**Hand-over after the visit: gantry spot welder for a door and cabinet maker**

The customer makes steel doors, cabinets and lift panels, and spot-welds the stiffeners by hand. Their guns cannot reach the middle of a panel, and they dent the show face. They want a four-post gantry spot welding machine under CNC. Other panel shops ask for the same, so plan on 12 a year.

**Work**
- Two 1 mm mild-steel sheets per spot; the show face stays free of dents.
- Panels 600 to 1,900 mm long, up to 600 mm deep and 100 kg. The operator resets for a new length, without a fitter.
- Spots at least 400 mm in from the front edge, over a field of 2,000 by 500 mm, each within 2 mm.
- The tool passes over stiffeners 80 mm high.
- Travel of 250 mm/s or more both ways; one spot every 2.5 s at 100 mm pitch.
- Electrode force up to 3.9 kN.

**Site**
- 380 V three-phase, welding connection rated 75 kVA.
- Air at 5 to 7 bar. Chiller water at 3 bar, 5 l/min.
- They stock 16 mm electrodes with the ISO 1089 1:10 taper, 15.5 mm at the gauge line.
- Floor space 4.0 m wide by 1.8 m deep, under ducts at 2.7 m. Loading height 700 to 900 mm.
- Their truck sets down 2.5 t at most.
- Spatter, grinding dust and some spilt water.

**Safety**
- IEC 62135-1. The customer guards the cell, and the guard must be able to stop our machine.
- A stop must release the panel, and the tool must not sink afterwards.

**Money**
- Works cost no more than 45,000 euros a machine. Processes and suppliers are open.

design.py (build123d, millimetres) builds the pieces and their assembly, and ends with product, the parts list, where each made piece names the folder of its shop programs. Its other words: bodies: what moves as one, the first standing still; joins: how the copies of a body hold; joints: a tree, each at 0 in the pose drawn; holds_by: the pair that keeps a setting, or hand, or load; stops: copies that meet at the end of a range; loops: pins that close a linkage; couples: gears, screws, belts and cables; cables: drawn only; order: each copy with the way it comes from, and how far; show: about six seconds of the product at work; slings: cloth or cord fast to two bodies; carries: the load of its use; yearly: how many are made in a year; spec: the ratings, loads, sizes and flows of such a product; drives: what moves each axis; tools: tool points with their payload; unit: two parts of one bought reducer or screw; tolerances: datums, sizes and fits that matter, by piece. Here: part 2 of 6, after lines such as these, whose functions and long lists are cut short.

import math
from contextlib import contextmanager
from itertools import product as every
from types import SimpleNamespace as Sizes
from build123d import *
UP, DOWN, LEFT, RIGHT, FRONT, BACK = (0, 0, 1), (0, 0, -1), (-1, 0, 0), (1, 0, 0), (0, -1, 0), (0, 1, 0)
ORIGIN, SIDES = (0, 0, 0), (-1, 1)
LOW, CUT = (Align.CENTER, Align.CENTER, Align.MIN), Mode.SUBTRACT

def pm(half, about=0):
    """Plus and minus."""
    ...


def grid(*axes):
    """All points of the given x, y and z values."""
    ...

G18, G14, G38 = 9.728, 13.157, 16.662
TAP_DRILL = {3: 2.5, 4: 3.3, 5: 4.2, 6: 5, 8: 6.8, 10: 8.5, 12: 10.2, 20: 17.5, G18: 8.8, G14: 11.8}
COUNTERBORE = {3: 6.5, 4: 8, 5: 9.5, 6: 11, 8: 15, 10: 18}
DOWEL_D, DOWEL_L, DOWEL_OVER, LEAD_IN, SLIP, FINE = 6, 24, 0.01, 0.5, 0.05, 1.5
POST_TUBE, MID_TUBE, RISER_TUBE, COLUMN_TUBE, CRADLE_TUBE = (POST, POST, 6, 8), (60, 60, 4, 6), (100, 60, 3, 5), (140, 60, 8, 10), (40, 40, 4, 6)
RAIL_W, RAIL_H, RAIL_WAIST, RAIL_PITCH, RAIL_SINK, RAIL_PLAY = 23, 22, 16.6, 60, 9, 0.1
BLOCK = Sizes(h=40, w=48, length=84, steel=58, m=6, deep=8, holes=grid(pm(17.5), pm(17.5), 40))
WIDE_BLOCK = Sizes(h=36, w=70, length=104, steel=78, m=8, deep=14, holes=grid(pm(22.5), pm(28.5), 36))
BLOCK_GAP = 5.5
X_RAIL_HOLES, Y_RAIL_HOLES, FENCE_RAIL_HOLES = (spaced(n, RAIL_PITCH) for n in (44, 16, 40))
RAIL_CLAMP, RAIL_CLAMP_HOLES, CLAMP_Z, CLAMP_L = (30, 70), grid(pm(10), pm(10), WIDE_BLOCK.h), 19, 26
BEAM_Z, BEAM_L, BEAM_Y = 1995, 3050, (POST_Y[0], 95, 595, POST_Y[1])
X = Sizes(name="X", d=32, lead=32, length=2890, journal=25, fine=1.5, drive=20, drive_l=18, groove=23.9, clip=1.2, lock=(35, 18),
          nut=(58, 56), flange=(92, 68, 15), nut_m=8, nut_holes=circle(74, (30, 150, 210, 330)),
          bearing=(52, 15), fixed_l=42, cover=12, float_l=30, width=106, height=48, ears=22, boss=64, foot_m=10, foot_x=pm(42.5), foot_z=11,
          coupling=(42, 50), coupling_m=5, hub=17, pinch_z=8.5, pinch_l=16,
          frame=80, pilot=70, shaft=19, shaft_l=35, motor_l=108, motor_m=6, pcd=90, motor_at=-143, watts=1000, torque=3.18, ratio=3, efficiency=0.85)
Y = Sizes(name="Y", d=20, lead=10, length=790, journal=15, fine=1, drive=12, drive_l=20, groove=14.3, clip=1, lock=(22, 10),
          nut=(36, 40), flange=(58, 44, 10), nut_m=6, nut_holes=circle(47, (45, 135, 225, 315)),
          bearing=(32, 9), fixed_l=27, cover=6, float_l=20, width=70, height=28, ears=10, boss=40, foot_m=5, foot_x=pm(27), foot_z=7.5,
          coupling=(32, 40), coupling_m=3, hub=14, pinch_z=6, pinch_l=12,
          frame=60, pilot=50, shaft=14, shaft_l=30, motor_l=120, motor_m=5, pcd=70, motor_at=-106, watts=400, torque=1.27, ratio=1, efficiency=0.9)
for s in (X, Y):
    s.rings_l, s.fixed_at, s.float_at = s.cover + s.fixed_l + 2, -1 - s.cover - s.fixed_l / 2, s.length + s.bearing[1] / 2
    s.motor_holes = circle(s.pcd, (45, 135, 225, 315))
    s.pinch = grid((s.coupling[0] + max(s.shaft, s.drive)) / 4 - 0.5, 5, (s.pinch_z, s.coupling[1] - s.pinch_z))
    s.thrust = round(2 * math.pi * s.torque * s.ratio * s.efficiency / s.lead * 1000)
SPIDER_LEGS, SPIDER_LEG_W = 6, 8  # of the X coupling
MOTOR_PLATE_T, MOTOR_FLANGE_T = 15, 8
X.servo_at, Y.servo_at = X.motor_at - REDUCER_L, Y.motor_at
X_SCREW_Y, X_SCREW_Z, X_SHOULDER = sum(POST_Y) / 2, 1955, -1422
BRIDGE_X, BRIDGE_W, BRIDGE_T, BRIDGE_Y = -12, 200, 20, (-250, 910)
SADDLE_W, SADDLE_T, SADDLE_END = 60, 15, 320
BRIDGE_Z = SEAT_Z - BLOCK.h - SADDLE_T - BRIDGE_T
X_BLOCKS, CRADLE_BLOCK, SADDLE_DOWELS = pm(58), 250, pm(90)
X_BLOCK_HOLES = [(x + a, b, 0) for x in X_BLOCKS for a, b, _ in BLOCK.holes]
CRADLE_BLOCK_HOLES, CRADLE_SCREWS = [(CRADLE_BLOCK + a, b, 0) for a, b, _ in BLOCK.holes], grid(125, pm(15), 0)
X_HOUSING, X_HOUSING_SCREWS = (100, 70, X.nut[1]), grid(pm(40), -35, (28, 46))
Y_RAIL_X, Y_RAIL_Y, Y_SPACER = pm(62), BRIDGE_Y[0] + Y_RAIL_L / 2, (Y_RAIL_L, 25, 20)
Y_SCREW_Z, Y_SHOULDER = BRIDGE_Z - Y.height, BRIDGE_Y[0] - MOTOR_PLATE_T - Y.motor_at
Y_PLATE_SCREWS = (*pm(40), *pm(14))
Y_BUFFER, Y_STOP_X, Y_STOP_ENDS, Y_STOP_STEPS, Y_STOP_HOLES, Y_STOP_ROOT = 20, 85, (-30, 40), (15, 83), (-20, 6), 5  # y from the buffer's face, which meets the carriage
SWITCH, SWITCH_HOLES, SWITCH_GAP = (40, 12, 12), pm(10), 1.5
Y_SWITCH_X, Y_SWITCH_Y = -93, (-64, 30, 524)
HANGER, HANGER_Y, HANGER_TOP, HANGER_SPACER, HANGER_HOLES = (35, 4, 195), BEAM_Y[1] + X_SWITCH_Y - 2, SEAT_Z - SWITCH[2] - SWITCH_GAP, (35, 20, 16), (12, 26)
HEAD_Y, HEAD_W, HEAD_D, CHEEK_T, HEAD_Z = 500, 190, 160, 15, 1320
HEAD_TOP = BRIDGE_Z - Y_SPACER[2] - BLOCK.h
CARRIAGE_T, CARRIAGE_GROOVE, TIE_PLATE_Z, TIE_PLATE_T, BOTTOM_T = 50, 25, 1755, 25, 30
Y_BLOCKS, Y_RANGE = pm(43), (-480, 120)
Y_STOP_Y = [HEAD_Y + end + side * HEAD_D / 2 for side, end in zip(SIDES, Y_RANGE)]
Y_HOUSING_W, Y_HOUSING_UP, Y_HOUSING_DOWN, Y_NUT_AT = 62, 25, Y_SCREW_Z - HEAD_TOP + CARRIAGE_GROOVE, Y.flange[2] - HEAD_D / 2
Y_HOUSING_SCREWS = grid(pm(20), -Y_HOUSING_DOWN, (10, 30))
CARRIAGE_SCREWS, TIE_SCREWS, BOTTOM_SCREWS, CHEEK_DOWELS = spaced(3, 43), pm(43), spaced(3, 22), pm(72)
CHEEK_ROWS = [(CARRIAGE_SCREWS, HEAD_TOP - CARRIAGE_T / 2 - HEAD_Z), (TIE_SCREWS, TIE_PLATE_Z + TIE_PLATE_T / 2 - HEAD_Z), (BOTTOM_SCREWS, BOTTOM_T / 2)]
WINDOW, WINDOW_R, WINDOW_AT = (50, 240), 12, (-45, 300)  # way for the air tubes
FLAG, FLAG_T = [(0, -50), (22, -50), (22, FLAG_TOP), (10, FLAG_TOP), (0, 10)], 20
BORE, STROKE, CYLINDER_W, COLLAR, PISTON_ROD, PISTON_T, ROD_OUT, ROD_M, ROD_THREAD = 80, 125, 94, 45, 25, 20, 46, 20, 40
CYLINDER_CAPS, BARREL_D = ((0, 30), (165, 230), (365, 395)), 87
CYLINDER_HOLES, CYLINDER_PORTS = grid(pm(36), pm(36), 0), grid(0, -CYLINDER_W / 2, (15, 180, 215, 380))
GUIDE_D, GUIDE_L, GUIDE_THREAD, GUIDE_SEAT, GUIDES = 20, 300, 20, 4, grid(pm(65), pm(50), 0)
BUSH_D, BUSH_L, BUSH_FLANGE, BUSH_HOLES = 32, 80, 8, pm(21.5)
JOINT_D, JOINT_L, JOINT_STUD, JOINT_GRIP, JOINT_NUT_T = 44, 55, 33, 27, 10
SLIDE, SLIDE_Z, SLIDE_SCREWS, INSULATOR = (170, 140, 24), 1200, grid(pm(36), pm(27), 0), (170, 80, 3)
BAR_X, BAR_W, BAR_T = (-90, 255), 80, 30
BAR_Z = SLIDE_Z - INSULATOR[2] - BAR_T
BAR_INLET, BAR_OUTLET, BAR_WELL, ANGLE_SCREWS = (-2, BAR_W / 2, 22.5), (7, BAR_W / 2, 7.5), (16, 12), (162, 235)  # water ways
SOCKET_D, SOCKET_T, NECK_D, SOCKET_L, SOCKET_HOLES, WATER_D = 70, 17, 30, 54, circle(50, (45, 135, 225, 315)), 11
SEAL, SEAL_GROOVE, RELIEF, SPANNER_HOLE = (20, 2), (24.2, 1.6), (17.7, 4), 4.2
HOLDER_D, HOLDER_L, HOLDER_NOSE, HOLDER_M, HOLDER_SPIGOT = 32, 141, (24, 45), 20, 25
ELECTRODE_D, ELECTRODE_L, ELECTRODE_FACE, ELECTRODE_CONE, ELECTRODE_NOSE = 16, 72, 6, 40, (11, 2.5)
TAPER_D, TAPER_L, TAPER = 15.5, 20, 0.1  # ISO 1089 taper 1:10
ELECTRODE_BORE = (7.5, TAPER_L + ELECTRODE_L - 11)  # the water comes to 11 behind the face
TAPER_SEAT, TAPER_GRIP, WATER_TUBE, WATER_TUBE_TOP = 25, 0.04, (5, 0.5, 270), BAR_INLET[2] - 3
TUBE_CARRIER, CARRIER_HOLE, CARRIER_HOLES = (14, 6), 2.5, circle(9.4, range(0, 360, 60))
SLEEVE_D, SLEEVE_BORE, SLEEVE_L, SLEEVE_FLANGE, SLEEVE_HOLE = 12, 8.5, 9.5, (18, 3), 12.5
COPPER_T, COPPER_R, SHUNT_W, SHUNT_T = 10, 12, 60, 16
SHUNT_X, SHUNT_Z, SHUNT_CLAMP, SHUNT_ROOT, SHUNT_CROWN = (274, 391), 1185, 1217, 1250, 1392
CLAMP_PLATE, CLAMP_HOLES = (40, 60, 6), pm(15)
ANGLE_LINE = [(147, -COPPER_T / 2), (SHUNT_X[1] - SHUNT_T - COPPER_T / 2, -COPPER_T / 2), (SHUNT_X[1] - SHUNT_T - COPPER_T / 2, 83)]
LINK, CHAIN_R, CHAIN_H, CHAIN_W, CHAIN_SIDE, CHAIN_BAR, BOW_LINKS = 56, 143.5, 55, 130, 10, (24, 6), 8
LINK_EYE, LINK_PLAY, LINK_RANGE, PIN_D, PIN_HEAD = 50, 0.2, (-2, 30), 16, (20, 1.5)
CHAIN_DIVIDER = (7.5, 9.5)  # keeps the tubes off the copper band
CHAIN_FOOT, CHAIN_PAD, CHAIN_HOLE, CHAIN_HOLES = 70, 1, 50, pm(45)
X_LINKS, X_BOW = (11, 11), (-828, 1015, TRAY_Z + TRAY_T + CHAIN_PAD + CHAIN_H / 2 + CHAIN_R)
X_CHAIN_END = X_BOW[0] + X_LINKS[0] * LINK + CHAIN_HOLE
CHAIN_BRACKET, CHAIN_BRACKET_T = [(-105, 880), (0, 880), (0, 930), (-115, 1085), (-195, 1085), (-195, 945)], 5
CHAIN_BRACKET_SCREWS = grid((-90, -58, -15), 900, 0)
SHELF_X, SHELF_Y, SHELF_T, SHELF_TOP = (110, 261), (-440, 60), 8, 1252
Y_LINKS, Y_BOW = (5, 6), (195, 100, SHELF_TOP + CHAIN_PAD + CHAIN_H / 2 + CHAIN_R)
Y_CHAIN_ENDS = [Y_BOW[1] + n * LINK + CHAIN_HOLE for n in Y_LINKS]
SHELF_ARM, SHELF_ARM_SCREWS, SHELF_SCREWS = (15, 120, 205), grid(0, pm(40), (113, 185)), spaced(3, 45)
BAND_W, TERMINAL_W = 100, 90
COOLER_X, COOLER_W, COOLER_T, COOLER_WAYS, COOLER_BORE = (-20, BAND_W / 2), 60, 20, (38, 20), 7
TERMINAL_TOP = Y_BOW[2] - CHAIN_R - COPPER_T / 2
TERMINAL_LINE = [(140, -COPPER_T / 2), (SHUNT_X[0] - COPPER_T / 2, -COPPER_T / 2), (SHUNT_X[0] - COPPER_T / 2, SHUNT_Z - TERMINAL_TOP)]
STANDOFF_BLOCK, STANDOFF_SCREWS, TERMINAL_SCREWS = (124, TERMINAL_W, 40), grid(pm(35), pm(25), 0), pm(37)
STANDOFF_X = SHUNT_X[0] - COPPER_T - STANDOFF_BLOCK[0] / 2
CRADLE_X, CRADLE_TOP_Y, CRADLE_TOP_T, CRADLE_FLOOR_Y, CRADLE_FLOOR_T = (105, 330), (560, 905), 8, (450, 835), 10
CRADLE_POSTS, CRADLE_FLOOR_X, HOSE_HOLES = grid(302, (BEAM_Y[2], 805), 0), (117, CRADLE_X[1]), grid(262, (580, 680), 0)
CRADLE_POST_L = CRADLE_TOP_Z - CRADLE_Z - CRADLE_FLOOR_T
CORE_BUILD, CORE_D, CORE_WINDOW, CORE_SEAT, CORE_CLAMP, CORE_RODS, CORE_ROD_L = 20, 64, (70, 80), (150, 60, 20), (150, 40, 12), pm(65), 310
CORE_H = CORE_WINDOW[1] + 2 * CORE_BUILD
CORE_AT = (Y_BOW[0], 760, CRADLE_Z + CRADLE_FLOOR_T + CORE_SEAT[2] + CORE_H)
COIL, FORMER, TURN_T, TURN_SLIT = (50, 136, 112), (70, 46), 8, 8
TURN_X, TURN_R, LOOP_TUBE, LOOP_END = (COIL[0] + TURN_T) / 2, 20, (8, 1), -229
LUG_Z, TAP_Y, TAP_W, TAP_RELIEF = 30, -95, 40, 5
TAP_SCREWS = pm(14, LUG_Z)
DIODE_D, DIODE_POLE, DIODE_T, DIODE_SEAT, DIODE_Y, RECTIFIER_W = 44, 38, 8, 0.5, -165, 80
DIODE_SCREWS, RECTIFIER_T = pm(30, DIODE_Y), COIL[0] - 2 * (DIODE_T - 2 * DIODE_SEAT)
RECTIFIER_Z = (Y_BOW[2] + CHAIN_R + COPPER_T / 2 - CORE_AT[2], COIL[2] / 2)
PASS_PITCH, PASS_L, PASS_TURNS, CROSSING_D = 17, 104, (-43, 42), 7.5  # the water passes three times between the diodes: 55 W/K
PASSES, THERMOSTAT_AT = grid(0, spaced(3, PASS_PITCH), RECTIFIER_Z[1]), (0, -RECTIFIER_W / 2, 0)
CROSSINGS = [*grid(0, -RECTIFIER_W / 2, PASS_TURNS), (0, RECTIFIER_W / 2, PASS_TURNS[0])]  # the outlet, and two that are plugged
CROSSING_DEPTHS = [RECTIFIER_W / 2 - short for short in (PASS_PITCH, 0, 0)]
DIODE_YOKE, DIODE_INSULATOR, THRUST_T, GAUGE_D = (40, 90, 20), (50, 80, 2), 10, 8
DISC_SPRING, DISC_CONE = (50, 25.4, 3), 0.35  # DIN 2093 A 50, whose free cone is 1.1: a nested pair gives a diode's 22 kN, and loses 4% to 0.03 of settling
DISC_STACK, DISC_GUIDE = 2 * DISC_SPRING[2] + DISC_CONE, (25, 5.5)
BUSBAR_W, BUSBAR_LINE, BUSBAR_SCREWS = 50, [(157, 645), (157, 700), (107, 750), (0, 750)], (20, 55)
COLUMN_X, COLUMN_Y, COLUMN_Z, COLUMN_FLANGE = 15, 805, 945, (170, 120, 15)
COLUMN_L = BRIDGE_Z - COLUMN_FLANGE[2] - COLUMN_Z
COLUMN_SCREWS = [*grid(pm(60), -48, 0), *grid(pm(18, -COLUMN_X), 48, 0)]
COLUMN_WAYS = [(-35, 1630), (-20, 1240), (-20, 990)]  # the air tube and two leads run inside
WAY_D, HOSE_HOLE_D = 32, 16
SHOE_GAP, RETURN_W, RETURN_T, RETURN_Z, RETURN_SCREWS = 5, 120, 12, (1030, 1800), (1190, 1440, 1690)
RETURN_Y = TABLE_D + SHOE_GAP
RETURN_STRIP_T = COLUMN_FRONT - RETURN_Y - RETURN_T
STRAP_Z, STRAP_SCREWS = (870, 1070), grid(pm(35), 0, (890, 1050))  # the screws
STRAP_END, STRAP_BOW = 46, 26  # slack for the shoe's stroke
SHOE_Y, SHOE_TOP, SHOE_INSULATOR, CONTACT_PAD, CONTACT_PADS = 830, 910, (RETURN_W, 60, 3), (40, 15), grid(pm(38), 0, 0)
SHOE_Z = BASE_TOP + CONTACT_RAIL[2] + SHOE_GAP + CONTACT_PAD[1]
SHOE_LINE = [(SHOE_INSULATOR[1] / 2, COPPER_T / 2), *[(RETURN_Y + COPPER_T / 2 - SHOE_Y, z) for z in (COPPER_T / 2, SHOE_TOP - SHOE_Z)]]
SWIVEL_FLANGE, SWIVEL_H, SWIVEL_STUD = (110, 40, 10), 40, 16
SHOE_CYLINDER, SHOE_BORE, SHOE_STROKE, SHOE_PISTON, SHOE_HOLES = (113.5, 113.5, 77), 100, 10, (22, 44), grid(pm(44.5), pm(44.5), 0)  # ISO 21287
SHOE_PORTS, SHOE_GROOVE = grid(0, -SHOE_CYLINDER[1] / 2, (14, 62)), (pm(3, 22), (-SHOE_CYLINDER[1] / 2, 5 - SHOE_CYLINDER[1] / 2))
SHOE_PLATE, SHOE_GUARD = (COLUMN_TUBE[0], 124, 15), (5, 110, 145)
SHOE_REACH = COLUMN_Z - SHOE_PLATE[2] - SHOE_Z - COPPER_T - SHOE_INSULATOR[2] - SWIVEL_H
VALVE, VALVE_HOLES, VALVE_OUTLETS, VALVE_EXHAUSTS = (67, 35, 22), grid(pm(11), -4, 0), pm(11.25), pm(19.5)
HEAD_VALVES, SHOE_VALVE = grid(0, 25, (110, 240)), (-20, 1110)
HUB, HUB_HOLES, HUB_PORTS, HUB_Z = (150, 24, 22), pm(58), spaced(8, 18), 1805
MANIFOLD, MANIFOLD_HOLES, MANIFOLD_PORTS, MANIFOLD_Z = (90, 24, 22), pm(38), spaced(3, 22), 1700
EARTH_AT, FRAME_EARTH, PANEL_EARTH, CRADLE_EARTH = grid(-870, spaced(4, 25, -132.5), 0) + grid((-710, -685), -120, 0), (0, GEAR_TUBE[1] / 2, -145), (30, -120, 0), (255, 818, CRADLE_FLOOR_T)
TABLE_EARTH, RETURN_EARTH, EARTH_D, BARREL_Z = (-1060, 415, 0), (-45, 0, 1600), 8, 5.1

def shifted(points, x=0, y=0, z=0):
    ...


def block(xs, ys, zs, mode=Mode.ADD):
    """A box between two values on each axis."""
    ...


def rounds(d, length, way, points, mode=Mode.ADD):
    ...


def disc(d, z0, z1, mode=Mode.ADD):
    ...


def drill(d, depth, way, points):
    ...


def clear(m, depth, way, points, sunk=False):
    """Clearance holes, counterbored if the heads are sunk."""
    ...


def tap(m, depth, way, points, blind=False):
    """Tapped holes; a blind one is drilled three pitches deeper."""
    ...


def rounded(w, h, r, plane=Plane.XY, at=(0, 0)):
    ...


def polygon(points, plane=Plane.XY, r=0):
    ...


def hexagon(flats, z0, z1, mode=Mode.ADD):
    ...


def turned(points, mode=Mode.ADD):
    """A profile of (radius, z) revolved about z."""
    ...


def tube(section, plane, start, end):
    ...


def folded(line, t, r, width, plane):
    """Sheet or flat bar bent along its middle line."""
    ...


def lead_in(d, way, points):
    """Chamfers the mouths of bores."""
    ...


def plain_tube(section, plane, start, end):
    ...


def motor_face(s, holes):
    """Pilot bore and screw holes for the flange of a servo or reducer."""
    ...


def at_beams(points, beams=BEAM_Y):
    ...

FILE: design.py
def make_bridge_plate():
    with BuildPart() as plate:
        block(pm(BRIDGE_W / 2), BRIDGE_Y, (0, BRIDGE_T))
        clear(6, BRIDGE_T, UP, at_beams(X_BLOCK_HOLES), sunk=True)
        drill(DOWEL_D, BRIDGE_T, UP, grid(SADDLE_DOWELS, BEAM_Y, 0))
        clear(8, BRIDGE_T, UP, [(z - X_HOUSING[2] / 2, X_SCREW_Y + x, 0) for x, _, z in X_HOUSING_SCREWS], sunk=True)
        tap(6, BRIDGE_T, UP, shifted(grid(Y_RAIL_X, Y_RAIL_HOLES, 0), y=Y_RAIL_Y) + CHAIN_BRACKET_SCREWS)
        tap(8, BRIDGE_T, UP, [(Y_STOP_X, y + side * hole, 0) for side, y in zip(SIDES, Y_STOP_Y) for hole in Y_STOP_HOLES])
        tap(Y.foot_m, BRIDGE_T, UP, shifted(grid(Y.foot_x, (*pm(Y.foot_z, Y.fixed_at), Y.float_at), 0), y=Y_SHOULDER))
        tap(10, BRIDGE_T, UP, shifted(COLUMN_SCREWS, COLUMN_X, COLUMN_Y))
        tap(3, 6, UP, at_beams(grid(Y_SWITCH_X, SWITCH_HOLES, 0), Y_SWITCH_Y), blind=True)
        tap(6, 14, BACK, grid(Y_PLATE_SCREWS, BRIDGE_Y[0], BRIDGE_T / 2), blind=True)
        tap(5, 12, LEFT, shifted(grid(BRIDGE_W / 2, HANGER_HOLES, BRIDGE_T / 2), y=HANGER_Y), blind=True)
    return plate.part


def saddle_bar(end):
    block((-BRIDGE_W / 2, end), pm(SADDLE_W / 2), (0, SADDLE_T))
    clear(6, SADDLE_T, UP, X_BLOCK_HOLES)
    drill(DOWEL_D, SADDLE_T, UP, grid(SADDLE_DOWELS, 0, 0))


def make_short_saddle():
    with BuildPart() as saddle:
        saddle_bar(BRIDGE_W / 2)
    return saddle.part


def make_long_saddle():
    with BuildPart() as saddle:
        saddle_bar(SADDLE_END)
        clear(6, SADDLE_T, UP, CRADLE_BLOCK_HOLES)
        tap(8, SADDLE_T, UP, CRADLE_SCREWS)
    return saddle.part


def nut_seat(s, length):
    drill(s.nut[0], length, UP, [ORIGIN])
    lead_in(s.nut[0], UP, [ORIGIN])
    tap(s.nut_m, 2 * s.nut_m + 2, UP, s.nut_holes, blind=True)


def make_x_nut_housing():
    with BuildPart() as housing:
        Box(*X_HOUSING, align=LOW)
        nut_seat(X, X_HOUSING[2])
        tap(8, 16, BACK, X_HOUSING_SCREWS, blind=True)
    return housing.part


def make_y_nut_housing():
    with BuildPart() as housing:
        block(pm(Y_HOUSING_W / 2 - SLIP), (-Y_HOUSING_DOWN, Y_HOUSING_UP), (0, Y.nut[1]))
        nut_seat(Y, Y.nut[1])
        tap(6, 14, BACK, Y_HOUSING_SCREWS, blind=True)
    return housing.part


def make_y_motor_plate():
    with BuildPart() as plate:
        block(pm(50), (-37, 58), (0, MOTOR_PLATE_T))
        motor_face(Y, tap)
        clear(6, MOTOR_PLATE_T, UP, grid(Y_PLATE_SCREWS, Y.height + BRIDGE_T / 2, 0), sunk=True)
    return plate.part


def make_y_rail_spacer():
    with BuildPart() as spacer:
        Box(*Y_SPACER, align=LOW)
        clear(6, Y_SPACER[2], UP, grid(Y_RAIL_HOLES, 0, 0))
    return spacer.part


def make_y_stop():
    (toe, heel), (foot, top) = Y_STOP_ENDS, Y_STOP_STEPS
    with BuildPart() as stop:
        with BuildSketch(Plane.YZ) as outline:
            Polygon((toe, 0), (heel, 0), (heel, top), (Y_BUFFER, top), (Y_BUFFER, foot), (toe, foot), align=None)
            fillet(outline.vertices().sort_by_distance((Y_BUFFER, foot, 0))[0], Y_STOP_ROOT)
        extrude(amount=Y_BUFFER / 2, both=True)
        clear(8, foot, UP, grid(0, Y_STOP_HOLES, 0))
    return stop.part


def make_switch_vane():
    leg, t, length = HANGER
    with BuildPart() as vane:
        extrude(polygon([(0, 0), (leg, 0), (leg, t), (t, t), (t, leg), (0, leg)]), length, dir=DOWN)
        clear(5, t, RIGHT, grid(0, HANGER_HOLES, BRIDGE_Z + BRIDGE_T / 2 - HANGER_TOP))
    return vane.part


def make_vane_spacer():
    with BuildPart() as spacer:
        block((0, HANGER_SPACER[2]), (0, HANGER_SPACER[0]), (0, HANGER_SPACER[1]))
        clear(5, HANGER_SPACER[2], RIGHT, grid(0, HANGER_HOLES, BRIDGE_T / 2))
    return spacer.part


def make_chain_bracket():
    with BuildPart() as bracket:
        extrude(polygon(CHAIN_BRACKET, r=6), CHAIN_BRACKET_T, dir=UP)
        clear(6, CHAIN_BRACKET_T, UP, CHAIN_BRACKET_SCREWS)
        clear(6, CHAIN_BRACKET_T, UP, shifted(grid(X_CHAIN_END - BRIDGE_X, CHAIN_HOLES, 0), y=X_BOW[1]))
    return bracket.part


# ---------------------------------------------------------------- cradle and transformer

def make_cradle_top():
    with BuildPart() as plate:
        block(CRADLE_X, CRADLE_TOP_Y, (0, CRADLE_TOP_T))
        fillet(plate.edges().filter_by(Axis.Z), 5)
        clear(6, CRADLE_TOP_T, UP, at_beams(CRADLE_BLOCK_HOLES, BEAM_Y[2:]))
        clear(8, CRADLE_TOP_T, UP, at_beams(CRADLE_SCREWS, BEAM_Y[2:]))
    return plate.part


def make_cradle_post():
    return plain_tube(CRADLE_TUBE, Plane.XY, 0, CRADLE_POST_L)


def make_cradle_floor():
    with BuildPart() as plate:
        block(CRADLE_FLOOR_X, CRADLE_FLOOR_Y, (0, CRADLE_FLOOR_T))
        fillet(plate.edges().filter_by(Axis.Z), 5)
        extrude(rounded(RECTIFIER_T + 16, RECTIFIER_W + 16, 6, at=(CORE_AT[0], CORE_AT[1] + DIODE_Y)), CRADLE_FLOOR_T, mode=CUT)
        clear(8, CRADLE_FLOOR_T, UP, shifted(grid(CORE_RODS, 0, 0), *CORE_AT[:2]))
        drill(9, CRADLE_FLOOR_T, UP, CRADLE_POSTS)  # vents
        drill(HOSE_HOLE_D, CRADLE_FLOOR_T, UP, HOSE_HOLES)
        tap(6, CRADLE_FLOOR_T, DOWN, [CRADLE_EARTH])
        tap(6, CRADLE_FLOOR_T, UP, shifted(grid(CHAIN_HOLES, Y_CHAIN_ENDS[1], 0), Y_BOW[0]))
    return plate.part


def core_bar(size):
    with BuildPart() as bar:
        Box(*size, align=LOW)
        clear(8, size[2], UP, grid(CORE_RODS, 0, 0))
    return bar.part


def make_core_seat():
    return core_bar(CORE_SEAT)


def make_core_clamp():
    return core_bar(CORE_CLAMP)


def make_cut_core():
    with BuildPart() as core:
        with BuildSketch(Plane.XZ):
            RectangleRounded(CORE_WINDOW[0] + 2 * CORE_BUILD, CORE_H, CORE_BUILD)
            Rectangle(*CORE_WINDOW, mode=CUT)
        extrude(amount=CORE_D / 2, both=True)
        split(bisect_by=Plane.YZ)
    return core.part


def make_primary_coil():
    with BuildPart() as coil:
        extrude(rounded(*COIL[1:], 30, Plane.YZ), COIL[0] / 2, both=True)
        extrude(rounded(*FORMER, 4, Plane.YZ), CORE_WINDOW[0] / 2 - 0.1, both=True)
        Box(CORE_WINDOW[0], CORE_D + 0.2, 2 * CORE_BUILD + 0.2, mode=CUT)
    return coil.part


def make_secondary_turn():
    """One turn round the core, with a short lug for the centre tap and a long one for its diode."""
    rear, top, slit = COIL[1] / 2, COIL[2] / 2, TURN_SLIT / 2
    short, long = TAP_Y - TAP_W / 2, DIODE_Y - RECTIFIER_W / 2 - 5
    with BuildPart() as turn:
        with BuildSketch(Plane.YZ) as outline:
            Polygon((rear, top), (short, top), (short, -slit), (long, -slit), (long, -top), (rear, -top), align=None)
            fillet(outline.vertices().group_by(Axis.X)[-1], TURN_R)
            fillet(outline.vertices().group_by(Axis.X)[0], 4)
        extrude(amount=TURN_T / 2, both=True)
        extrude(rounded(FORMER[0] + 0.3, FORMER[1] + 0.3, 4, Plane.YZ), TURN_T / 2, both=True, mode=CUT)
        block(pm(TURN_T), (long, 0), pm(slit), CUT)
        clear(8, TURN_T, RIGHT, grid(-TURN_T / 2, TAP_Y, TAP_SCREWS))
        drill(SLEEVE_HOLE, TURN_T, RIGHT, grid(-TURN_T / 2, DIODE_SCREWS, -LUG_Z))  # the clamp's screws pass with 2 of air
        drill(DIODE_POLE + 1, DIODE_SEAT, LEFT, [(TURN_T / 2, DIODE_Y, -LUG_Z)])
    return turn.part


def make_cooling_loop():
    """Brazed round the rim of a secondary turn."""
    d, wall = LOOP_TUBE
    rear, top = (COIL[1] + d) / 2, (COIL[2] + d) / 2
    with BuildPart() as loop:
        with BuildLine(Plane.YZ) as way:
            FilletPolyline((LOOP_END, top), (rear, top), (rear, -top), (LOOP_END, -top), radius=TURN_R + d / 2)
        with BuildSketch(Plane((0, LOOP_END, top), z_dir=BACK)):
            Circle(d / 2)
            Circle(d / 2 - wall, mode=CUT)
        sweep(path=way.line)
    return loop.part


def make_diode_yoke():
    with BuildPart() as yoke:
        Box(*DIODE_YOKE, align=LOW)
        clear(8, DIODE_YOKE[2], UP, shifted(grid(0, DIODE_SCREWS, 0), y=-DIODE_Y))
        drill(GAUGE_D + 0.5, DIODE_YOKE[2], UP, [ORIGIN])
    return yoke.part


def make_diode_insulator():
    with BuildPart() as sheet:
        Box(*DIODE_INSULATOR, align=LOW)
        clear(8, DIODE_INSULATOR[2], UP, shifted(grid(0, DIODE_SCREWS, 0), y=-DIODE_Y))
    return sheet.part


def make_thrust_disc():
    """Guides the disc springs and spreads their force to 11 MPa. Its pin stands flush with the yoke at 22 kN."""
    with BuildPart() as piece:
        disc(DISC_SPRING[0], 0, THRUST_T)
        rounds(*DISC_GUIDE, UP, [(0, 0, THRUST_T)])
        disc(GAUGE_D, THRUST_T, THRUST_T + DISC_STACK + DIODE_YOKE[2])
        chamfer(piece.edges().sort_by(Axis.Z)[-1], LEAD_IN)
    return piece.part


def make_disc_spring():
    outside, bore, t = DISC_SPRING
    with BuildPart() as spring:
        turned([(bore / 2, DISC_CONE), (outside / 2, 0), (outside / 2, t), (bore / 2, t + DISC_CONE)])
    return spring.part


def make_centre_tap():
    with BuildPart() as bar:
        Box(COIL[0], TAP_W, COIL[2])
        for side in SIDES:  # relieved where the long lugs pass
            block((side * COIL[0] / 2, side * (COIL[0] / 2 - TAP_RELIEF)), pm(TAP_W / 2), (-side * TURN_SLIT / 2, side * COIL[2] / 2), CUT)
            tap(8, 20, (-side, 0, 0), [(side * COIL[0] / 2, 0, -side * z) for z in TAP_SCREWS], blind=True)
    return bar.part


def make_rectifier_block():
    with BuildPart() as bar:
        block(pm(RECTIFIER_T / 2), pm(RECTIFIER_W / 2), RECTIFIER_Z)
        for side in SIDES:
            tap(8, 20, (-side, 0, 0), [(side * RECTIFIER_T / 2, y - DIODE_Y, side * LUG_Z) for y in DIODE_SCREWS], blind=True)
            drill(DIODE_POLE + 0.2, DIODE_SEAT, (-side, 0, 0), [(side * RECTIFIER_T / 2, 0, side * LUG_Z)])
        tap(8, 17, UP, grid(0, CLAMP_HOLES, RECTIFIER_Z[0]), blind=True)
        tap(4, 7, BACK, [THERMOSTAT_AT], blind=True)
        drill(TAP_DRILL[G18], PASS_L, DOWN, PASSES)
        tap(G18, 8, DOWN, PASSES)
        for port, way, depth in zip(CROSSINGS, (BACK, BACK, FRONT), CROSSING_DEPTHS):
            drill(CROSSING_D, depth, way, [port])
            tap(G18, 8, way, [port], blind=True)
    return bar.part


def make_thermostat():
    with BuildPart() as switch:
        disc(4, -6, 0)
        hexagon(17, 0, 4)
        disc(15, 4, 12)
    return switch.part


def make_diode():
    with BuildPart() as diode:
        disc(DIODE_POLE, 0, DIODE_T)
        disc(DIODE_D, 2, DIODE_T - 2)
    return diode.part


def make_insulating_sleeve():
    with BuildPart() as sleeve:
        disc(SLEEVE_FLANGE[0], 0, SLEEVE_FLANGE[1])
        disc(SLEEVE_D, -SLEEVE_L, 0)
        chamfer(sleeve.edges().sort_by(Axis.Z)[0], LEAD_IN)
        disc(SLEEVE_BORE, -SLEEVE_L, SLEEVE_FLANGE[1], CUT)
    return sleeve.part


def make_busbar():
    with BuildPart() as bar:
        folded(BUSBAR_LINE, COPPER_T, COPPER_R, BUSBAR_W, Plane.XY)
        clear(8, COPPER_T, RIGHT, shifted(grid(BUSBAR_LINE[0][0] - COPPER_T / 2, CORE_AT[1] + TAP_Y, TAP_SCREWS), z=-LUG_Z))
        clear(8, COPPER_T, FRONT, grid(BUSBAR_SCREWS, RETURN_Y, 0))
    return bar.part


# ---------------------------------------------------------------- return column

def make_return_column():
    wall, back = COLUMN_TUBE[2], COLUMN_TUBE[1] / 2
    with BuildPart() as column:
        tube(COLUMN_TUBE, Plane.XY, 0, COLUMN_L)
        tap(8, wall, BACK, shifted(grid(0, -back, RETURN_SCREWS), z=-COLUMN_Z))
        fixings = grid(HUB_HOLES, back, HUB_Z) + grid(MANIFOLD_HOLES, back, MANIFOLD_Z) + [(SHOE_VALVE[0] + x, back, SHOE_VALVE[1] - y) for x, y, _ in VALVE_HOLES]
        tap(4, wall, FRONT, shifted(fixings, z=-COLUMN_Z))
        drill(WAY_D, wall, FRONT, [(x, back, z - COLUMN_Z) for x, z in COLUMN_WAYS])
    return column.part


def make_column_flange():
    with BuildPart() as flange:
        extrude(rounded(*COLUMN_FLANGE[:2], 5), COLUMN_FLANGE[2])
        clear(10, COLUMN_FLANGE[2], UP, COLUMN_SCREWS)
    return flange.part


def make_shoe_plate():  # the column's foot; the shoe's cylinder pushes up against it
    with BuildPart() as plate:
        extrude(rounded(*SHOE_PLATE[:2], 5), -SHOE_PLATE[2])
        clear(10, SHOE_PLATE[2], DOWN, SHOE_HOLES[::2])
    return plate.part


def make_shoe_guard():
    with BuildPart() as guard:
        Box(*SHOE_GUARD, align=LOW)
    return guard.part


def make_return_insulator():
    with BuildPart() as strip:
        block(pm(RETURN_W / 2), (0, RETURN_STRIP_T), (0, RETURN_Z[1] - RETURN_Z[0]))
        clear(8, RETURN_STRIP_T, BACK, shifted(grid(0, 0, RETURN_SCREWS), z=-RETURN_Z[0]))
    return strip.part


def make_return_bar():
    with BuildPart() as bar:
        block(pm(RETURN_W / 2), (0, RETURN_T), (0, RETURN_Z[1] - RETURN_Z[0]))
        drill(SLEEVE_HOLE, RETURN_T, BACK, shifted(grid(0, 0, RETURN_SCREWS), z=-RETURN_Z[0]))
        tap(8, RETURN_T, BACK, shifted(STRAP_SCREWS[1::2] + shifted(grid(BUSBAR_SCREWS, 0, CORE_AT[2] + LUG_Z), -COLUMN_X), z=-RETURN_Z[0]))
        tap(6, RETURN_T, BACK, shifted([RETURN_EARTH], z=-RETURN_Z[0]))
    return bar.part


def make_return_strap():
    y, length = -COPPER_T / 2, STRAP_Z[1] - STRAP_Z[0]
    with BuildPart() as strap:
        folded([(y, 0), (y, STRAP_END), (y - STRAP_BOW, length / 2), (y, length - STRAP_END), (y, length)], COPPER_T, 2 * COPPER_T, RETURN_W, Plane.YZ)
        clear(8, COPPER_T, FRONT, shifted(STRAP_SCREWS, z=-STRAP_Z[0]))
    return strap.part


def make_contact_shoe():
    with BuildPart() as shoe:
        folded(SHOE_LINE, COPPER_T, COPPER_R, RETURN_W, Plane.YZ)
        tap(8, COPPER_T, BACK, shifted(STRAP_SCREWS[::2], 0, RETURN_Y - SHOE_Y, -SHOE_Z))
        clear(8, COPPER_T, UP, CONTACT_PADS)
    return shoe.part


def make_contact_pad():  # the pair has 6.7 micro-ohm at 2040 N and 5.3 at 3220 N: 0.08 V at 12 kA, 0.11 V at 20 kA
    with BuildPart() as pad:
        disc(CONTACT_PAD[0], 0, CONTACT_PAD[1])
        chamfer(pad.edges().filter_by(GeomType.CIRCLE), LEAD_IN)
        tap(8, CONTACT_PAD[1], UP, [ORIGIN])
    return pad.part


def make_shoe_insulator():
    with BuildPart() as sheet:
        Box(*SHOE_INSULATOR, align=LOW)
        clear(8, SHOE_INSULATOR[2], UP, CONTACT_PADS)
    return sheet.part


def make_shoe_cylinder():
    with BuildPart() as body:
        extrude(rounded(*SHOE_CYLINDER[:2], 8), SHOE_CYLINDER[2])
        disc(SHOE_BORE, SHOE_PISTON[0], SHOE_PISTON[1] + SHOE_STROKE, CUT)
        disc(PISTON_ROD + 0.1, SHOE_PISTON[1], SHOE_CYLINDER[2], CUT)
        block(*SHOE_GROOVE, (0, SHOE_CYLINDER[2]), CUT)
        tap(10, 17, UP, SHOE_HOLES)
        tap(G18, 7, BACK, SHOE_PORTS)
        drill(6, 22, BACK, SHOE_PORTS)
        for port, way in zip(shifted(SHOE_PORTS, y=17), (UP, DOWN)):
            drill(5, 10, way, [port])
    return body.part


def make_shoe_piston():
    with BuildPart() as piston:
        disc(SHOE_BORE - 0.1, *SHOE_PISTON)
        disc(PISTON_ROD, SHOE_PISTON[1], SHOE_REACH)
        tap(12, SWIVEL_STUD + 4, DOWN, [(0, 0, SHOE_REACH)])
    return piston.part


def make_shoe_switch():
    with BuildPart() as switch:
        block(*SHOE_GROOVE, (SHOE_PISTON[0], SHOE_PISTON[1] + SHOE_STROKE))
    return switch.part


def make_shoe_swivel():  # its ball lets both pads bed with equal force
    with BuildPart() as swivel:
        extrude(rounded(*SWIVEL_FLANGE[:2], 12), SWIVEL_FLANGE[2])
        turned([(0, 0), (18, 0), (18, SWIVEL_H - 14), (14, SWIVEL_H - 10), (7, SWIVEL_H - 10), (7, SWIVEL_H), (0, SWIVEL_H)])
        hexagon(19, SWIVEL_H - 6, SWIVEL_H)
        disc(12, SWIVEL_H, SWIVEL_H + SWIVEL_STUD)
        drill(SLEEVE_HOLE, SWIVEL_FLANGE[2], UP, CONTACT_PADS)
    return swivel.part


# ---------------------------------------------------------------- head

def head_plate(t, screws, dowels=()):
    """A plate between the two cheeks."""
    Box(HEAD_W, HEAD_D, t, align=LOW)
    for side in SIDES:
        tap(8, 16, (-side, 0, 0), grid(side * HEAD_W / 2, screws, t / 2), blind=True)
        if dowels:
            drill(DOWEL_D, DOWEL_L - CHEEK_T + 2, (-side, 0, 0), grid(side * HEAD_W / 2, dowels, t / 2))


Y_BLOCK_HOLES = [(x + a, y + b, 0) for x in Y_RAIL_X for y in Y_BLOCKS for a, b, _ in BLOCK.holes]
Y_HOUSING_HOLES = [(x, Y_NUT_AT + z, 0) for x, _, z in Y_HOUSING_SCREWS]


def make_carriage():
    with BuildPart() as carriage:
        head_plate(CARRIAGE_T, CARRIAGE_SCREWS, CHEEK_DOWELS)
        block(pm(Y_HOUSING_W / 2), pm(HEAD_D / 2), (CARRIAGE_T - CARRIAGE_GROOVE, CARRIAGE_T), CUT)
        clear(6, CARRIAGE_T, UP, Y_BLOCK_HOLES + Y_HOUSING_HOLES, sunk=True)
    return carriage.part


def make_tie_plate():
    with BuildPart() as plate:
        head_plate(TIE_PLATE_T, TIE_SCREWS)
        tap(4, 10, FRONT, grid(HUB_HOLES, HEAD_D / 2, TIE_PLATE_T / 2), blind=True)
    return plate.part


def make_cylinder_plate():
    tops = shifted(GUIDES, z=BOTTOM_T)
    with BuildPart() as plate:
        head_plate(BOTTOM_T, BOTTOM_SCREWS, CHEEK_DOWELS)
        for d, points in ((COLLAR, [(0, 0, BOTTOM_T)]), (BUSH_D, tops)):
            drill(d, BOTTOM_T, DOWN, points)
            lead_in(d, DOWN, points)
        clear(10, BOTTOM_T, UP, CYLINDER_HOLES, sunk=True)
        tap(5, 10, DOWN, at_beams(tops, BUSH_HOLES), blind=True)
    return plate.part


CHEEK_SCREWS = [(0, y, z) for ys, z in CHEEK_ROWS for y in ys]
CHEEK_PINS = grid(0, CHEEK_DOWELS, (CHEEK_ROWS[0][1], CHEEK_ROWS[2][1]))


def cheek_plate(side):
    """The outer face lies on x = 0."""
    block((0, -side * CHEEK_T), pm(HEAD_D / 2), (0, HEAD_TOP - HEAD_Z))
    extrude(rounded(*WINDOW, WINDOW_R, Plane.YZ, WINDOW_AT), CHEEK_T, both=True, mode=CUT)
    clear(8, CHEEK_T, (-side, 0, 0), CHEEK_SCREWS, sunk=True)
    drill(DOWEL_D, CHEEK_T, (-side, 0, 0), CHEEK_PINS)


FLAG_SCREWS = grid(CHEEK_T / 2, -HEAD_D / 2, (HEAD_TOP - HEAD_Z - 42, HEAD_TOP - HEAD_Z - 8))


def make_left_cheek():
    with BuildPart() as cheek:
        cheek_plate(-1)
        tap(4, CHEEK_T, RIGHT, [(0, y + b, z + a) for _, y, z in HEAD_VALVES for a, b, _ in VALVE_HOLES])
        tap(4, 12, BACK, FLAG_SCREWS, blind=True)
    return cheek.part


def make_right_cheek():
    with BuildPart() as cheek:
        cheek_plate(1)
        tap(8, CHEEK_T, LEFT, shifted(SHELF_ARM_SCREWS, z=SHELF_TOP - HEAD_Z))
    return cheek.part


def make_y_vane():  # stands on the left cheek's front edge and passes under the Y switches
    with BuildPart() as vane:
        extrude(polygon(FLAG, Plane.XZ, 2), FLAG_T, dir=FRONT)
        clear(4, FLAG_T, FRONT, shifted(FLAG_SCREWS, 0, HEAD_D / 2, HEAD_Z - HEAD_TOP))
    return vane.part


CHAMBERS = [(low[1] - 5, high[0] + 5) for low, high in zip(CYLINDER_CAPS, CYLINDER_CAPS[1:])]


def make_weld_cylinder():
    """Three end caps on their tie rods."""
    with BuildPart() as body:
        for low, high in CYLINDER_CAPS:
            extrude(rounded(CYLINDER_W, CYLINDER_W, 8, Plane.XY.offset(low)), high - low)
        rounds(10, CYLINDER_CAPS[2][1], UP, CYLINDER_HOLES)
        disc(COLLAR - 0.1, -BOTTOM_T, 0)
        for chamber in CHAMBERS:
            disc(BORE, *chamber, CUT)
        disc(PISTON_ROD + 0.1, -BOTTOM_T, CHAMBERS[1][0], CUT)
        tap(10, 18, UP, CYLINDER_HOLES)
        tap(G38, 10, BACK, CYLINDER_PORTS)
        drill(8, 22, BACK, CYLINDER_PORTS)
        for port, way in zip(shifted(CYLINDER_PORTS, y=17), (UP, DOWN, UP, DOWN)):
            drill(6, 12, way, [port])
        rounds(8, 3, FRONT, shifted(CYLINDER_PORTS, 24))  # cushion screws
    return body.part


def make_cylinder_barrel():
    with BuildPart() as barrel:
        disc(BARREL_D, 0, CYLINDER_CAPS[1][0] - CYLINDER_CAPS[0][1])
        Hole(BORE / 2)
    return barrel.part

def make_piston_rod():
    with BuildPart() as rod:
        disc(PISTON_ROD, -ROD_OUT, CHAMBERS[1][1])
        for _, top in CHAMBERS:
            disc(BORE - 0.1, top - PISTON_T, top)
        disc(ROD_M, -ROD_OUT - ROD_THREAD, -ROD_OUT)
    return rod.part


def make_reed_switch():
    with BuildPart() as switch:
        x, y, _ = CYLINDER_HOLES[-1]
        block((x - 24, x + 10), pm(8, y), pm(14))  # its bracket straddles a tie rod
        disc(BARREL_D, *pm(15), CUT)
        drill(10, 30, UP, [(x, y, -15)])
        block(pm(5, x), (0, y), pm(15), CUT)
        tap(3, 10, RIGHT, [(x, y, 0)])
    return switch.part


def make_guide_bush():
    with BuildPart() as bush:
        disc(BUSH_D - 0.02, BUSH_FLANGE - BUSH_L, 0)
        chamfer(bush.edges().sort_by(Axis.Z)[0], 1)
        extrude(rounded(BUSH_D + 2, 56, 14), BUSH_FLANGE)
        disc(GUIDE_D + 0.04, -BUSH_L, BUSH_FLANGE, CUT)
        clear(5, BUSH_FLANGE, UP, grid(0, BUSH_HOLES, 0))
    return bush.part


def make_guide_rod():
    with BuildPart() as rod:
        disc(GUIDE_D, 0, GUIDE_L)
        chamfer(rod.edges().filter_by(GeomType.CIRCLE), 1)
        tap(8, GUIDE_THREAD, UP, [ORIGIN], blind=True)
    return rod.part


def make_floating_joint():
    with BuildPart() as joint:
        disc(JOINT_D, -JOINT_L, -16)
        chamfer(joint.edges().filter_by(GeomType.CIRCLE), 4)
        hexagon(30, -16, 0)
        disc(ROD_M, -JOINT_L - JOINT_STUD, -JOINT_L)
        tap(ROD_M, JOINT_GRIP + 2, DOWN, [ORIGIN])
    return joint.part


def make_slide_plate():
    with BuildPart() as plate:
        Box(*SLIDE, align=LOW)
        tap(ROD_M, SLIDE[2], UP, [ORIGIN])
        drill(GUIDE_D, GUIDE_SEAT, DOWN, shifted(GUIDES, z=SLIDE[2]))
        clear(8, SLIDE[2], UP, GUIDES, sunk=True)
        drill(SLEEVE_HOLE, SLIDE[2], UP, SLIDE_SCREWS)
        drill(SLEEVE_FLANGE[0] + 1, SLIDE[2] / 2, DOWN, shifted(SLIDE_SCREWS, z=SLIDE[2]))
    return plate.part


def make_slide_insulator():
    with BuildPart() as sheet:
        Box(*INSULATOR, align=LOW)
        clear(8, INSULATOR[2], UP, SLIDE_SCREWS)
    return sheet.part


def make_electrode_bar():
    with BuildPart() as bar:
        block(BAR_X, pm(BAR_W / 2), (0, BAR_T))
        tap(8, 16, DOWN, shifted(SLIDE_SCREWS, z=BAR_T), blind=True)
        tap(8, 18, UP, grid(ANGLE_SCREWS, 0, 0), blind=True)
        tap(6, 10, BACK, grid(ANGLE_SCREWS, -BAR_W / 2, BAR_T / 2), blind=True)  # for a meter's leads
        tap(6, 12, UP, SOCKET_HOLES, blind=True)
        drill(*BAR_WELL, UP, [ORIGIN])  # water goes down the inner tube and comes back round it
        drill(WATER_TUBE[0] + 0.1, BAR_INLET[2] + 4.5, UP, [ORIGIN])
        drill(5.5, BAR_W / 2 + 10, FRONT, [BAR_INLET, BAR_OUTLET])
        tap(G18, 9, FRONT, [BAR_INLET, BAR_OUTLET], blind=True)
    return bar.part


def make_holder_socket():
    """The face that seals on the bar lies on z = 0."""
    with BuildPart() as socket:
        turned([(0, 0), (SOCKET_D / 2, 0), (SOCKET_D / 2, SOCKET_T), (NECK_D / 2, SOCKET_T), (NECK_D / 2, SOCKET_L), (0, SOCKET_L)])
        disc(WATER_D, 0, SOCKET_L, CUT)
        drill(HOLDER_M - FINE, HOLDER_SPIGOT + 7, DOWN, [(0, 0, SOCKET_L)])
        tap(HOLDER_M, HOLDER_SPIGOT + 2, DOWN, [(0, 0, SOCKET_L)])
        disc(SEAL_GROOVE[0], 0, SEAL_GROOVE[1], CUT)
        drill(*SEAL_GROOVE, DOWN, [(0, 0, SOCKET_L)])
        clear(6, SOCKET_T, DOWN, shifted(SOCKET_HOLES, z=SOCKET_T), sunk=True)
    return socket.part


def make_electrode_holder():
    """The shoulder lies on z = 0, and the nose points to +z."""
    r, m = HOLDER_D / 2, HOLDER_M / 2
    with BuildPart() as holder:
        turned([(0, -HOLDER_SPIGOT), (m - 1, -HOLDER_SPIGOT), (m, 1 - HOLDER_SPIGOT), (m, -RELIEF[1]), (RELIEF[0] / 2, -RELIEF[1]), (RELIEF[0] / 2, 0), (r, 0),
                (r, HOLDER_L - HOLDER_NOSE[1]), (HOLDER_NOSE[0] / 2, HOLDER_L), (0, HOLDER_L)])
        disc(WATER_D, -HOLDER_SPIGOT, HOLDER_L, CUT)
        turned([(0, HOLDER_L), (TAPER_D / 2, HOLDER_L), ((TAPER_D - TAPER * TAPER_SEAT) / 2, HOLDER_L - TAPER_SEAT), (0, HOLDER_L - TAPER_SEAT)], CUT)
        drill(*TUBE_CARRIER, UP, [(0, 0, -HOLDER_SPIGOT)])
        drill(SPANNER_HOLE, SPANNER_HOLE, BACK, [(0, -r, 15)])  # for a pin spanner
    return holder.part


def make_electrode():
    r, gauge, (nose, bevel) = ELECTRODE_D / 2, TAPER_D + TAPER_GRIP, ELECTRODE_NOSE
    with BuildPart() as electrode:
        turned([(0, -TAPER_L), ((gauge - TAPER * TAPER_L) / 2, -TAPER_L), (r, (ELECTRODE_D - gauge) / TAPER), (r, ELECTRODE_L - ELECTRODE_CONE),
                (nose / 2, ELECTRODE_L - bevel), (ELECTRODE_FACE / 2, ELECTRODE_L), (0, ELECTRODE_L)])
        drill(*ELECTRODE_BORE, UP, [(0, 0, -TAPER_L)])
    return electrode.part


def make_tube_carrier():
    """Holds the water tube in the holder; the water comes back through its ring of holes."""
    d, t = TUBE_CARRIER
    with BuildPart() as carrier:
        disc(d - 0.1, 0, t)
        drill(WATER_TUBE[0] + 0.1, t, UP, [ORIGIN])
        drill(CARRIER_HOLE, t, UP, CARRIER_HOLES)
    return carrier.part


def make_water_tube():
    with BuildPart() as pipe:
        disc(WATER_TUBE[0], 0, WATER_TUBE[2])
        Hole(WATER_TUBE[0] / 2 - WATER_TUBE[1])
    return pipe.part


def make_angle_bar():
    with BuildPart() as bar:
        folded(ANGLE_LINE, COPPER_T, COPPER_R, SHUNT_W, Plane.XZ)
        clear(8, COPPER_T, DOWN, grid(ANGLE_SCREWS, 0, 0))
        tap(8, COPPER_T, LEFT, shifted(grid(SHUNT_X[1] - SHUNT_T, 0, CLAMP_HOLES), z=SHUNT_CLAMP - BAR_Z))
    return bar.part


def make_terminal_bar():
    with BuildPart() as bar:
        folded(TERMINAL_LINE, COPPER_T, COPPER_R, TERMINAL_W, Plane.XZ)
        tap(8, COPPER_T, DOWN, grid(Y_BOW[0], CLAMP_HOLES, 0))
        tap(8, COPPER_T, LEFT, shifted(grid(SHUNT_X[0], 0, CLAMP_HOLES), z=SHUNT_CLAMP - TERMINAL_TOP))
        clear(6, COPPER_T, LEFT, grid(SHUNT_X[0], TERMINAL_SCREWS, SHELF_TOP - SHELF_T - STANDOFF_BLOCK[2] / 2 - TERMINAL_TOP))
    return bar.part


def make_terminal_insulator():
    with BuildPart() as piece:
        Box(*STANDOFF_BLOCK, align=(Align.CENTER, Align.CENTER, Align.MAX))
        tap(6, 19, DOWN, STANDOFF_SCREWS, blind=True)
        tap(6, 17, LEFT, grid(STANDOFF_BLOCK[0] / 2, TERMINAL_SCREWS, -STANDOFF_BLOCK[2] / 2), blind=True)
    return piece.part


def make_clamp_plate():
    with BuildPart() as plate:
        Box(*CLAMP_PLATE, align=LOW)
        clear(8, CLAMP_PLATE[2], UP, grid(0, CLAMP_HOLES, 0))
    return plate.part


COOLER_PORTS = {side: grid(COOLER_WAYS, side * COOLER_W / 2, COOLER_T / 2) for side in SIDES}


def make_band_cooler():
    """Clamps the band's lower end, and takes the heat of band and shunt into the electrode's water."""
    with BuildPart() as cooler:
        block(COOLER_X, pm(COOLER_W / 2), (0, COOLER_T))
        clear(8, COOLER_T, UP, grid(0, CLAMP_HOLES, 0))
        drill(COOLER_BORE, COOLER_W, BACK, COOLER_PORTS[-1])
        for side, ports in COOLER_PORTS.items():
            tap(G18, 8, (0, -side, 0), ports, blind=True)
    return cooler.part


def make_shelf_arm():
    with BuildPart() as arm:
        block((0, SHELF_ARM[0]), pm(SHELF_ARM[1] / 2), (0, SHELF_ARM[2]))
        clear(8, SHELF_ARM[0], RIGHT, SHELF_ARM_SCREWS)
        tap(6, 19, UP, grid(SHELF_ARM[0] / 2, SHELF_SCREWS, 0), blind=True)
    return arm.part


def make_chain_shelf():
    with BuildPart() as shelf:
        block(SHELF_X, SHELF_Y, (-SHELF_T, 0))
        fillet(shelf.edges().filter_by(Axis.Z), 5)
        clear(6, SHELF_T, DOWN, grid(SHELF_X[0] + SHELF_ARM[0] / 2, SHELF_SCREWS, 0) + shifted(STANDOFF_SCREWS, STANDOFF_X))
        tap(6, SHELF_T, DOWN, shifted(grid(CHAIN_HOLES, Y_CHAIN_ENDS[0] - HEAD_Y, 0), Y_BOW[0]))
    return shelf.part


def make_shunt():
    r = (SHUNT_X[1] - SHUNT_X[0]) / 2
    with BuildPart() as shunt:
        with BuildSketch(Plane.XZ):
            with Locations((0, SHUNT_CROWN - SHUNT_ROOT - r)):
                for radius, mode in ((r, Mode.ADD), (r - SHUNT_T, CUT)):
                    Circle(radius, mode=mode)
                    Rectangle(2 * radius, SHUNT_CROWN - SHUNT_ROOT - r, align=(Align.CENTER, Align.MAX), mode=mode)
        extrude(amount=SHUNT_W / 2, both=True)
    return shunt.part


def make_shunt_end():
    with BuildPart() as end:
        block((SHUNT_Z - SHUNT_CLAMP, SHUNT_ROOT - SHUNT_CLAMP), pm(SHUNT_W / 2), (0, SHUNT_T))
        clear(8, SHUNT_T, UP, grid(CLAMP_HOLES, 0, 0))
    return end.part


def make_band_end():
    with BuildPart() as end:
        Box(BAND_W, RECTIFIER_W, COPPER_T, align=LOW)
        clear(8, COPPER_T, UP, grid(0, CLAMP_HOLES, 0))
    return end.part


def chain_sides(length, eyes):
    """Two side plates, lapped at each eye: (x, True where the outer half is left). Their shoulders end the swing; the chain bends toward +z."""
    back, forth = (CHAIN_H / 2 * math.tan(math.radians(abs(a) / 2)) for a in LINK_RANGE)
    middle, h = (CHAIN_W - CHAIN_SIDE) / 2, CHAIN_H / 2
    outline = [(0, 0), (back, -h), (length - back, -h), (length, 0), (length - forth, h), (forth, h)]
    for side in SIDES:
        extrude(polygon(outline, Plane.XZ.offset(side * middle)), CHAIN_SIDE / 2, both=True)
    for side, (x, outer) in every(SIDES, eyes):
        way = side if outer else -side
        lap = [(x, side * middle + way * LINK_PLAY / 2, 0)]
        drill(LINK_EYE + 2 * LINK_PLAY, CHAIN_SIDE, (0, -way, 0), lap)
        rounds(LINK_EYE, (CHAIN_SIDE - LINK_PLAY) / 2, (0, way, 0), lap)
        drill(PIN_D if outer else PIN_D + LINK_PLAY, CHAIN_SIDE, (0, way, 0), lap)


def make_chain_link():
    with BuildPart() as link:
        chain_sides(LINK, [(0, True), (LINK, False)])
        with Locations(*grid(LINK / 2, 0, pm((CHAIN_H - CHAIN_BAR[1]) / 2))):
            Box(CHAIN_BAR[0], CHAIN_W - 2 * CHAIN_SIDE, CHAIN_BAR[1])
        block(pm(CHAIN_BAR[0] / 2, LINK / 2), pm(CHAIN_W / 2 - CHAIN_SIDE), CHAIN_DIVIDER)
    return link.part


def chain_foot(outer, pad=0):
    with BuildPart() as foot:
        chain_sides(CHAIN_FOOT, [(0, outer)])
        block((LINK / 2, CHAIN_FOOT - 2), pm(CHAIN_W / 2 - CHAIN_SIDE), (-CHAIN_H / 2 - pad, CHAIN_BAR[1] - CHAIN_H / 2))
        clear(6, CHAIN_H, DOWN, grid(CHAIN_HOLE, CHAIN_HOLES, 0))
    return foot.part


def make_lower_chain_foot():
    return chain_foot(False, CHAIN_PAD)


def make_upper_chain_foot():
    return chain_foot(True)


def make_chain_pin():
    with BuildPart() as pin:
        disc(PIN_D, -CHAIN_SIDE, 0)
        disc(PIN_HEAD[0], 0, PIN_HEAD[1])
        chamfer([pin.edges().sort_by(Axis.Z)[i] for i in (0, -1)], LEAD_IN)
    return pin.part


# ---------------------------------------------------------------- guides and drives, bought

def rail_section(length, play, mode=Mode.ADD):
    w, n, h = RAIL_W / 2 + play, RAIL_WAIST / 2 + play, RAIL_H + play
    half = [(w, 0), (w, 10), (n, 13), (n, 15), (w, 17.5), (w, h - 1), (w - 1, h)]
    extrude(polygon(half + [(-y, z) for y, z in half[::-1]], Plane.YZ), length / 2, both=True, mode=mode)


def make_rail(length, holes):
    with BuildPart() as rail:
        rail_section(length, 0)
        drill(7, RAIL_H, UP, grid(holes, 0, 0))
        drill(COUNTERBORE[6], RAIL_SINK, DOWN, grid(holes, 0, RAIL_H))
    return rail.part


def make_rail_block(b):
    with BuildPart() as piece:
        block(pm(b.steel / 2), pm(BLOCK.w / 2), (BLOCK_GAP, b.h))
        block(pm(b.steel / 2), pm(b.w / 2), (b.h - b.deep, b.h))
        block(pm(b.length / 2), pm(BLOCK.w / 2 - 1), (BLOCK_GAP, b.h - 2))  # end caps and seals
        for side in SIDES:
            seam, heads = pm(0.25, side * (b.length / 2 - 4)), grid(side * b.length / 2, pm(17), b.h - 14)
            block(seam, pm(BLOCK.w / 2), (BLOCK_GAP, b.h), CUT)
            block(seam, pm(BLOCK.w / 2 - 2), (BLOCK_GAP, b.h - 3))
            drill(7, 2, (-side, 0, 0), heads)  # the seal's two screws
            rounds(5.5, 2, (-side, 0, 0), heads)
        rail_section(b.length, RAIL_PLAY, CUT)
        tap(b.m, b.deep, DOWN, b.holes)
    return piece.part


def make_rail_clamp():
    with BuildPart() as clamp:
        block(pm(RAIL_CLAMP[0] / 2), pm(RAIL_CLAMP[1] / 2), (BLOCK_GAP, WIDE_BLOCK.h))
        rail_section(RAIL_CLAMP[0], RAIL_PLAY, CUT)
        tap(6, 8, DOWN, RAIL_CLAMP_HOLES)
        tap(8, RAIL_CLAMP[1] / 2, BACK, [(0, 0, CLAMP_Z)])
    return clamp.part


def make_buffer(*size):
    with BuildPart() as pad:
        Box(*size, align=LOW)
    return pad.part


def make_ball_screw(s):
    """The shoulder for the fixed bearing lies on z = 0."""
    end, clip = -s.rings_l - s.lock[1] - 1, s.length + s.bearing[1]
    with BuildPart() as screw:
        disc(s.d, 0, s.length)
        disc(s.journal, end, clip)
        disc(s.drive, end - s.drive_l, end)
        disc(s.groove, clip, clip + s.clip + 0.1)
        disc(s.journal, clip + s.clip + 0.1, clip + 5)
        chamfer([screw.edges().sort_by(Axis.Z)[i] for i in (0, -1)], LEAD_IN)
    return screw.part


def make_ball_nut(s):
    with BuildPart() as nut:
        disc(s.flange[0], -s.flange[2], 0)
        block(pm(s.flange[0]), pm(s.flange[1] / 2), pm(s.flange[0]), Mode.INTERSECT)
        disc(s.nut[0] - 0.03, 0, s.nut[1])
        chamfer(nut.edges().sort_by(Axis.Z)[-1], 0.8)
        clear(s.nut_m, s.flange[2], DOWN, s.nut_holes)
        Hole(s.d / 2 + 0.1)
    return nut.part


def bearing_row(s, z, play=0, mode=Mode.ADD):
    """An inner ring with its crown of balls."""
    outer, width = s.bearing
    pitch_r, ball = (outer + s.journal) / 4, (outer - s.journal) * 0.3
    disc(2 * (pitch_r - ball / 4 + play), *pm(width / 2 + play, z), mode)
    with Locations((0, 0, z)):
        Torus(pitch_r, ball / 2 + play, mode=mode)


def support_body(s, length, at, holes):
    """The foot lies toward +y."""
    block(pm(s.width / 2), (-s.ears, s.height), pm(length / 2, at))
    block(pm(s.boss / 2), pm(s.boss / 2), pm(length / 2, at))
    clear(s.foot_m, s.ears + s.height, BACK, grid(s.foot_x, -s.ears, holes), sunk=True)


def make_fixed_support(s):
    with BuildPart() as housing:
        support_body(s, s.fixed_l, s.fixed_at, pm(s.foot_z, s.fixed_at))
        extrude(rounded(s.boss - 2, s.boss - 2, 4, Plane.XY.offset(-1)), -s.cover)
        disc(s.journal + 5.2, -s.rings_l, 0, CUT)
        for z in pm(s.bearing[1] / 2, s.fixed_at):
            bearing_row(s, z, 0.03, CUT)
    return housing.part


def make_fixed_bearings(s):
    with BuildPart() as rings:
        disc(s.journal + 5, -s.rings_l, 0)  # collars under the seals
        for z in pm(s.bearing[1] / 2, s.fixed_at):
            bearing_row(s, z)
        Hole(s.journal / 2)
    return rings.part


def make_floating_support(s):
    with BuildPart() as housing:
        support_body(s, s.float_l, 0, 0)
        for side in SIDES:
            drill(s.bearing[0], s.float_l, (0, 0, side), [(0, 0, side * s.bearing[1] / 2)])
        bearing_row(s, 0, 0.03, CUT)
    return housing.part


def make_floating_bearing(s):
    with BuildPart() as ring:
        bearing_row(s, 0)
        Hole(s.journal / 2)
    return ring.part


def make_lock_nut(s):
    with BuildPart() as nut:
        extrude(rounded(s.lock[0], s.lock[0], 5), s.lock[1])
        Hole(s.journal / 2)
    return nut.part


def make_circlip(s):
    with BuildPart() as clip:
        disc(s.journal + 5, 0, s.clip)
        Hole(s.groove / 2)
        block((0, s.journal), pm(1.5), (0, s.clip), CUT)
    return clip.part


def make_coupling(s):
    d, length = s.coupling
    with BuildPart() as coupling:
        disc(d, 0, length)
        if s is X:  # the spider's legs lie a little below the jaws
            with Locations((0, 0, length / 2)):
                with PolarLocations(d / 2, SPIDER_LEGS, 180 / SPIDER_LEGS):
                    Box(3, SPIDER_LEG_W, length - 2 * s.hub, mode=CUT)
        else:
            for z in pm(5, length / 2):  # the two disc packs
                turned([(d / 2, z - 1), (d / 2 - 4, z - 1), (d / 2 - 4, z + 1), (d / 2, z + 1)], CUT)
        disc(s.shaft, 0, length / 2, CUT)
        disc(s.drive, length / 2, length, CUT)
        for zs in ((0, s.hub), (length - s.hub, length)):  # clamping slits
            block((0, d), pm(0.75), zs, CUT)
        drill(COUNTERBORE[s.coupling_m], d, BACK, s.pinch)
        clear(s.coupling_m, s.pinch[0][1], FRONT, s.pinch)
        tap(s.coupling_m, d, FRONT, s.pinch)
    return coupling.part


def servo_plugs(s):
    """Power and encoder sockets."""
    return [(0, s.frame / 2 + 16, z) for z in (-s.motor_l * 0.25, 14 - s.motor_l)]


def rotor_body(s, play=0, mode=Mode.ADD):
    disc(s.shaft + 2 * play, 8 - s.motor_l - play, s.shaft_l, mode)
    disc(s.frame / 2 + 10 * play, 45 - s.motor_l - play, -22 + play, mode)  # magnets
    disc(s.frame / 2 + 10 * play, 12 - s.motor_l - 5 * play, 14 - s.motor_l + 5 * play, mode)  # encoder disc
